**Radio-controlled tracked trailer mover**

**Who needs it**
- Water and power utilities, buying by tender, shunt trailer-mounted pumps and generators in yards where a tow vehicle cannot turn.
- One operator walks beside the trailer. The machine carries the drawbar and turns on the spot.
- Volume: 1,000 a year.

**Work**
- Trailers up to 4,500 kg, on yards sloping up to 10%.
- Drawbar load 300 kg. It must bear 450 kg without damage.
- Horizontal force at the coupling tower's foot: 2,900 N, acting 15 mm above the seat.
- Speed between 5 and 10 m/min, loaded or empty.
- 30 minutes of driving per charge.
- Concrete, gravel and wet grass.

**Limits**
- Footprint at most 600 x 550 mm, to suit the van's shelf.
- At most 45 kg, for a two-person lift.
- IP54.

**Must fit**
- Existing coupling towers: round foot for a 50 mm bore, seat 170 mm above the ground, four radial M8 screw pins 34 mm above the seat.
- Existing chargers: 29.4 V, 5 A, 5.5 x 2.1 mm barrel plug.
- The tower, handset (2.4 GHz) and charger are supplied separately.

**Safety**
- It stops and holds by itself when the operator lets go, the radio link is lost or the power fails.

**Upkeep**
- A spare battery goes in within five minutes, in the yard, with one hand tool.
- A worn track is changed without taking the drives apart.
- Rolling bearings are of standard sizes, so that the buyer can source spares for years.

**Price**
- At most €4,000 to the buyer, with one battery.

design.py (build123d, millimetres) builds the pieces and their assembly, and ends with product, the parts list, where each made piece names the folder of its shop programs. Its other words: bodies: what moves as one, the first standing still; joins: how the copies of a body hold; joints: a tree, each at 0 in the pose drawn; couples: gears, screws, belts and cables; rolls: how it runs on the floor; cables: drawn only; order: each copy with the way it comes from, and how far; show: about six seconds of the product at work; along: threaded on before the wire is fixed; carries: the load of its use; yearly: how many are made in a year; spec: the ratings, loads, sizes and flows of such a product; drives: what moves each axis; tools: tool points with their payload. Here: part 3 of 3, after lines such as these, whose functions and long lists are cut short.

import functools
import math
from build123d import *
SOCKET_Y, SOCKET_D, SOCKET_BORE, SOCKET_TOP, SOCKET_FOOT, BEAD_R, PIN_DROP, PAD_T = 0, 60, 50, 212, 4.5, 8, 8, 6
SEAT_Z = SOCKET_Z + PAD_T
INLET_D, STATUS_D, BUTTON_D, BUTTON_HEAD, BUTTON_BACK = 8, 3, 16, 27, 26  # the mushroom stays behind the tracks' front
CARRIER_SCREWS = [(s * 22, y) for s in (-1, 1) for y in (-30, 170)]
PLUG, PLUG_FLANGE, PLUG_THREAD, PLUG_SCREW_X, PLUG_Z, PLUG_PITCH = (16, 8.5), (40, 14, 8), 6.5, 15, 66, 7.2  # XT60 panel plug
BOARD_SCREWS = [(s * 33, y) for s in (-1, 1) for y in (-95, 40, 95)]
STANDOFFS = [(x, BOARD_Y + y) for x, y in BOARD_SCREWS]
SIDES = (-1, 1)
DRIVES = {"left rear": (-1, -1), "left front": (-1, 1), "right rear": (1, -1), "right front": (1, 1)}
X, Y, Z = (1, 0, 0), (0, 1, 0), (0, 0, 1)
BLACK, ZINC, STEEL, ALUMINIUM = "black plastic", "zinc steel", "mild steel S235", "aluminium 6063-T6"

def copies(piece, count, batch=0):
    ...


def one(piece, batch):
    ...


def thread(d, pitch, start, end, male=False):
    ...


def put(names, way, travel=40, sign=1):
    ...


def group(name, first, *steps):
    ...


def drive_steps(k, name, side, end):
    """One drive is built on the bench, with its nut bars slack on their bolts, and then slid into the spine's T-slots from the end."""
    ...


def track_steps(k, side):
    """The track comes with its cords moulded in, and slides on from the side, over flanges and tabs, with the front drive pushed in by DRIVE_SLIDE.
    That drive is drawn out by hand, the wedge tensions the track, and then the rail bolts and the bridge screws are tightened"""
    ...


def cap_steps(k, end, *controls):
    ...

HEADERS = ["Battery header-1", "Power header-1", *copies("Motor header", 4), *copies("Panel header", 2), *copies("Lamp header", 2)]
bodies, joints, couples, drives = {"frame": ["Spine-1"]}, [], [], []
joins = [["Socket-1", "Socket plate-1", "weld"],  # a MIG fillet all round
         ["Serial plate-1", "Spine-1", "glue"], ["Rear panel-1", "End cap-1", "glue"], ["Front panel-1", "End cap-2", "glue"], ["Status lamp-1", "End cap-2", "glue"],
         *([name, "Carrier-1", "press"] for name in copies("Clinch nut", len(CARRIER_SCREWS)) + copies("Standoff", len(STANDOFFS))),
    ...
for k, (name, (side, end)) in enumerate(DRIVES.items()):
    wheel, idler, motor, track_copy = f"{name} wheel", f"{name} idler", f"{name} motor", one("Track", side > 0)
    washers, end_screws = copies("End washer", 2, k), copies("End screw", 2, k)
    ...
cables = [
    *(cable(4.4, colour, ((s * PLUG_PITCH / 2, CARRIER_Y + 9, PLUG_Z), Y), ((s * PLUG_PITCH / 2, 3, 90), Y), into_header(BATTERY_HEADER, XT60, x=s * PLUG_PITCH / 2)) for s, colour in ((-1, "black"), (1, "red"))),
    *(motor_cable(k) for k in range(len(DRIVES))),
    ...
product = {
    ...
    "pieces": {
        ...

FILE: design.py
        "Battery plug": {"bought": "XT60 connector 60 A in a flanged holder with two M3 inserts", "finish": "yellow plastic", "grams": 8, "threads": [thread(3, 0.5, [s * PLUG_SCREW_X, 0, 0], [s * PLUG_SCREW_X, 0, PLUG_THREAD]) for s in SIDES]},
        "Battery header": {"bought": "XT60 board connector with plug, 60 A", "finish": "yellow plastic", "grams": 7},
        "Power header": {"bought": "XT30 board connector with plug, 30 A", "finish": "yellow plastic", "grams": 2},
        "Motor header": {"bought": "Mini-Fit Plus 2x2 board connector with latching plug, 13 A", "finish": "white plastic", "grams": 4},
        "Panel header": {"bought": "JST XH 2-pin connector with plug", "finish": "white plastic", "grams": 0.5},
        "Lamp header": {"bought": "JST XH 3-pin connector with plug", "finish": "white plastic", "grams": 0.7},
        "Charge inlet": {"bought": "DC panel socket 5.5x2.1, 30 V 5 A", "finish": BLACK, "grams": 4, "threads": [thread(INLET_D, 0.75, [0, 0, 0], [0, 0, -8], male=True)]},
        "Inlet cap": {"bought": "rubber dust cap with strap for a DC socket", "material": "rubber EPDM", "finish": "black rubber"},
        "Inlet nut": {"bought": "panel nut M8x0.75", "material": "brass", "finish": "nickel", "threads": [thread(INLET_D, 0.75, [0, 0, 0], [0, 0, 2])]},
        "Stop button": {"bought": "emergency stop button 16 mm, red 27 mm mushroom on a yellow collar, latching, twist to release, positive-opening contact, IP65, 36 V 2 A", "finish": "#c01818 plastic", "grams": 20, "threads": [thread(BUTTON_D, 1, [0, 0, 0], [0, 0, -10], male=True)]},
        "Button nut": {"bought": "panel nut M16x1", "material": "brass", "finish": "nickel", "threads": [thread(BUTTON_D, 1, [0, 0, 0], [0, 0, 2.5])]},
        "Status lamp": {"bought": "LED 3", "finish": "#b8bcb8 plastic"},
    },
    "bodies": bodies,
    "joins": joins,
    "joints": joints,
    "couples": couples,
    "drives": drives,
    "rolls": {"along": Y, "wheels": [[f"{name} wheel", one("Drum", k)] for k, name in enumerate(DRIVES) if "rear" in name]},
    "tools": [{"on": "Socket-1", "at": [0, SOCKET_Y, SEAT_Z], "payload_kg": 300}],
    "carries": [{"on": ["Wear pad-1"], "newtons": 2950}],
    "cables": cables,
    "order": [  # the screws of the drives and the socket go in with threadlocker, which also seals the pad screw's thread
        {"put": ["Spine-1"]},
        group("socket", "Socket plate-1", put("Socket-1", Z)),
        put("@socket", Y, 300), put(copies("Plate dowel", 2), Z, 70), put("Wear pad-1", Z, 60), put("Pad screw-1", Z, 70), put(copies("Socket screw", 4), Z), put("Serial plate-1", Z),
        group("controller", "Controller-1", put(HEADERS, Z)),
        group("electronics", "Carrier-1", put(copies("Clinch nut", len(CARRIER_SCREWS)) + copies("Standoff", len(STANDOFFS)), Z), put("Battery plug-1", Y, 30, -1),
              put(copies("Plug screw", 2), Y, 20), put("@controller", Z), put(copies("Board screw", len(BOARD_SCREWS)), Z)),
        put("@electronics", Y, 320), *(put(copies(piece, len(CARRIER_SCREWS)), Z, 20, -1) for piece in ("Sealing washer", "Carrier screw")),
        *(step for k, (name, place) in enumerate(DRIVES.items()) for step in drive_steps(k, name, *place)),
        *(step for k, side in enumerate(SIDES) for step in track_steps(k, side)),
        *cap_steps(1, 1, ("Inlet cap-1", 1), ("Charge inlet-1", 1), ("Inlet nut-1", -1), ("Stop button-1", 1), ("Button nut-1", -1)),
        put("Battery-1", Y, 260, -1),
        *cap_steps(0, -1),
    ],
    "show": [
        {"light": True, "seconds": 0.4},
        {"move": {"roll": 350}, "seconds": 3, "steady": True},
        {"move": {"roll": 0}, "seconds": 3, "steady": True},
    ],
    "spec": {"size": [480, 550, 212], "grams": 37500, "volts": 25.9, "watts": 570, "ip": 54, "run_hours": 0.5,
             "loads": [{"on": "Wear pad-1", "newtons": 4400, "way": [0, 0, -1]}, {"on": "Socket-1", "newtons": 2900, "way": [0, -1, 0], "at": [0, SOCKET_Y - SOCKET_BORE / 2, SEAT_Z + 15]},
                       {"joint": "left rear wheel", "newton_metres": 39}]},
}
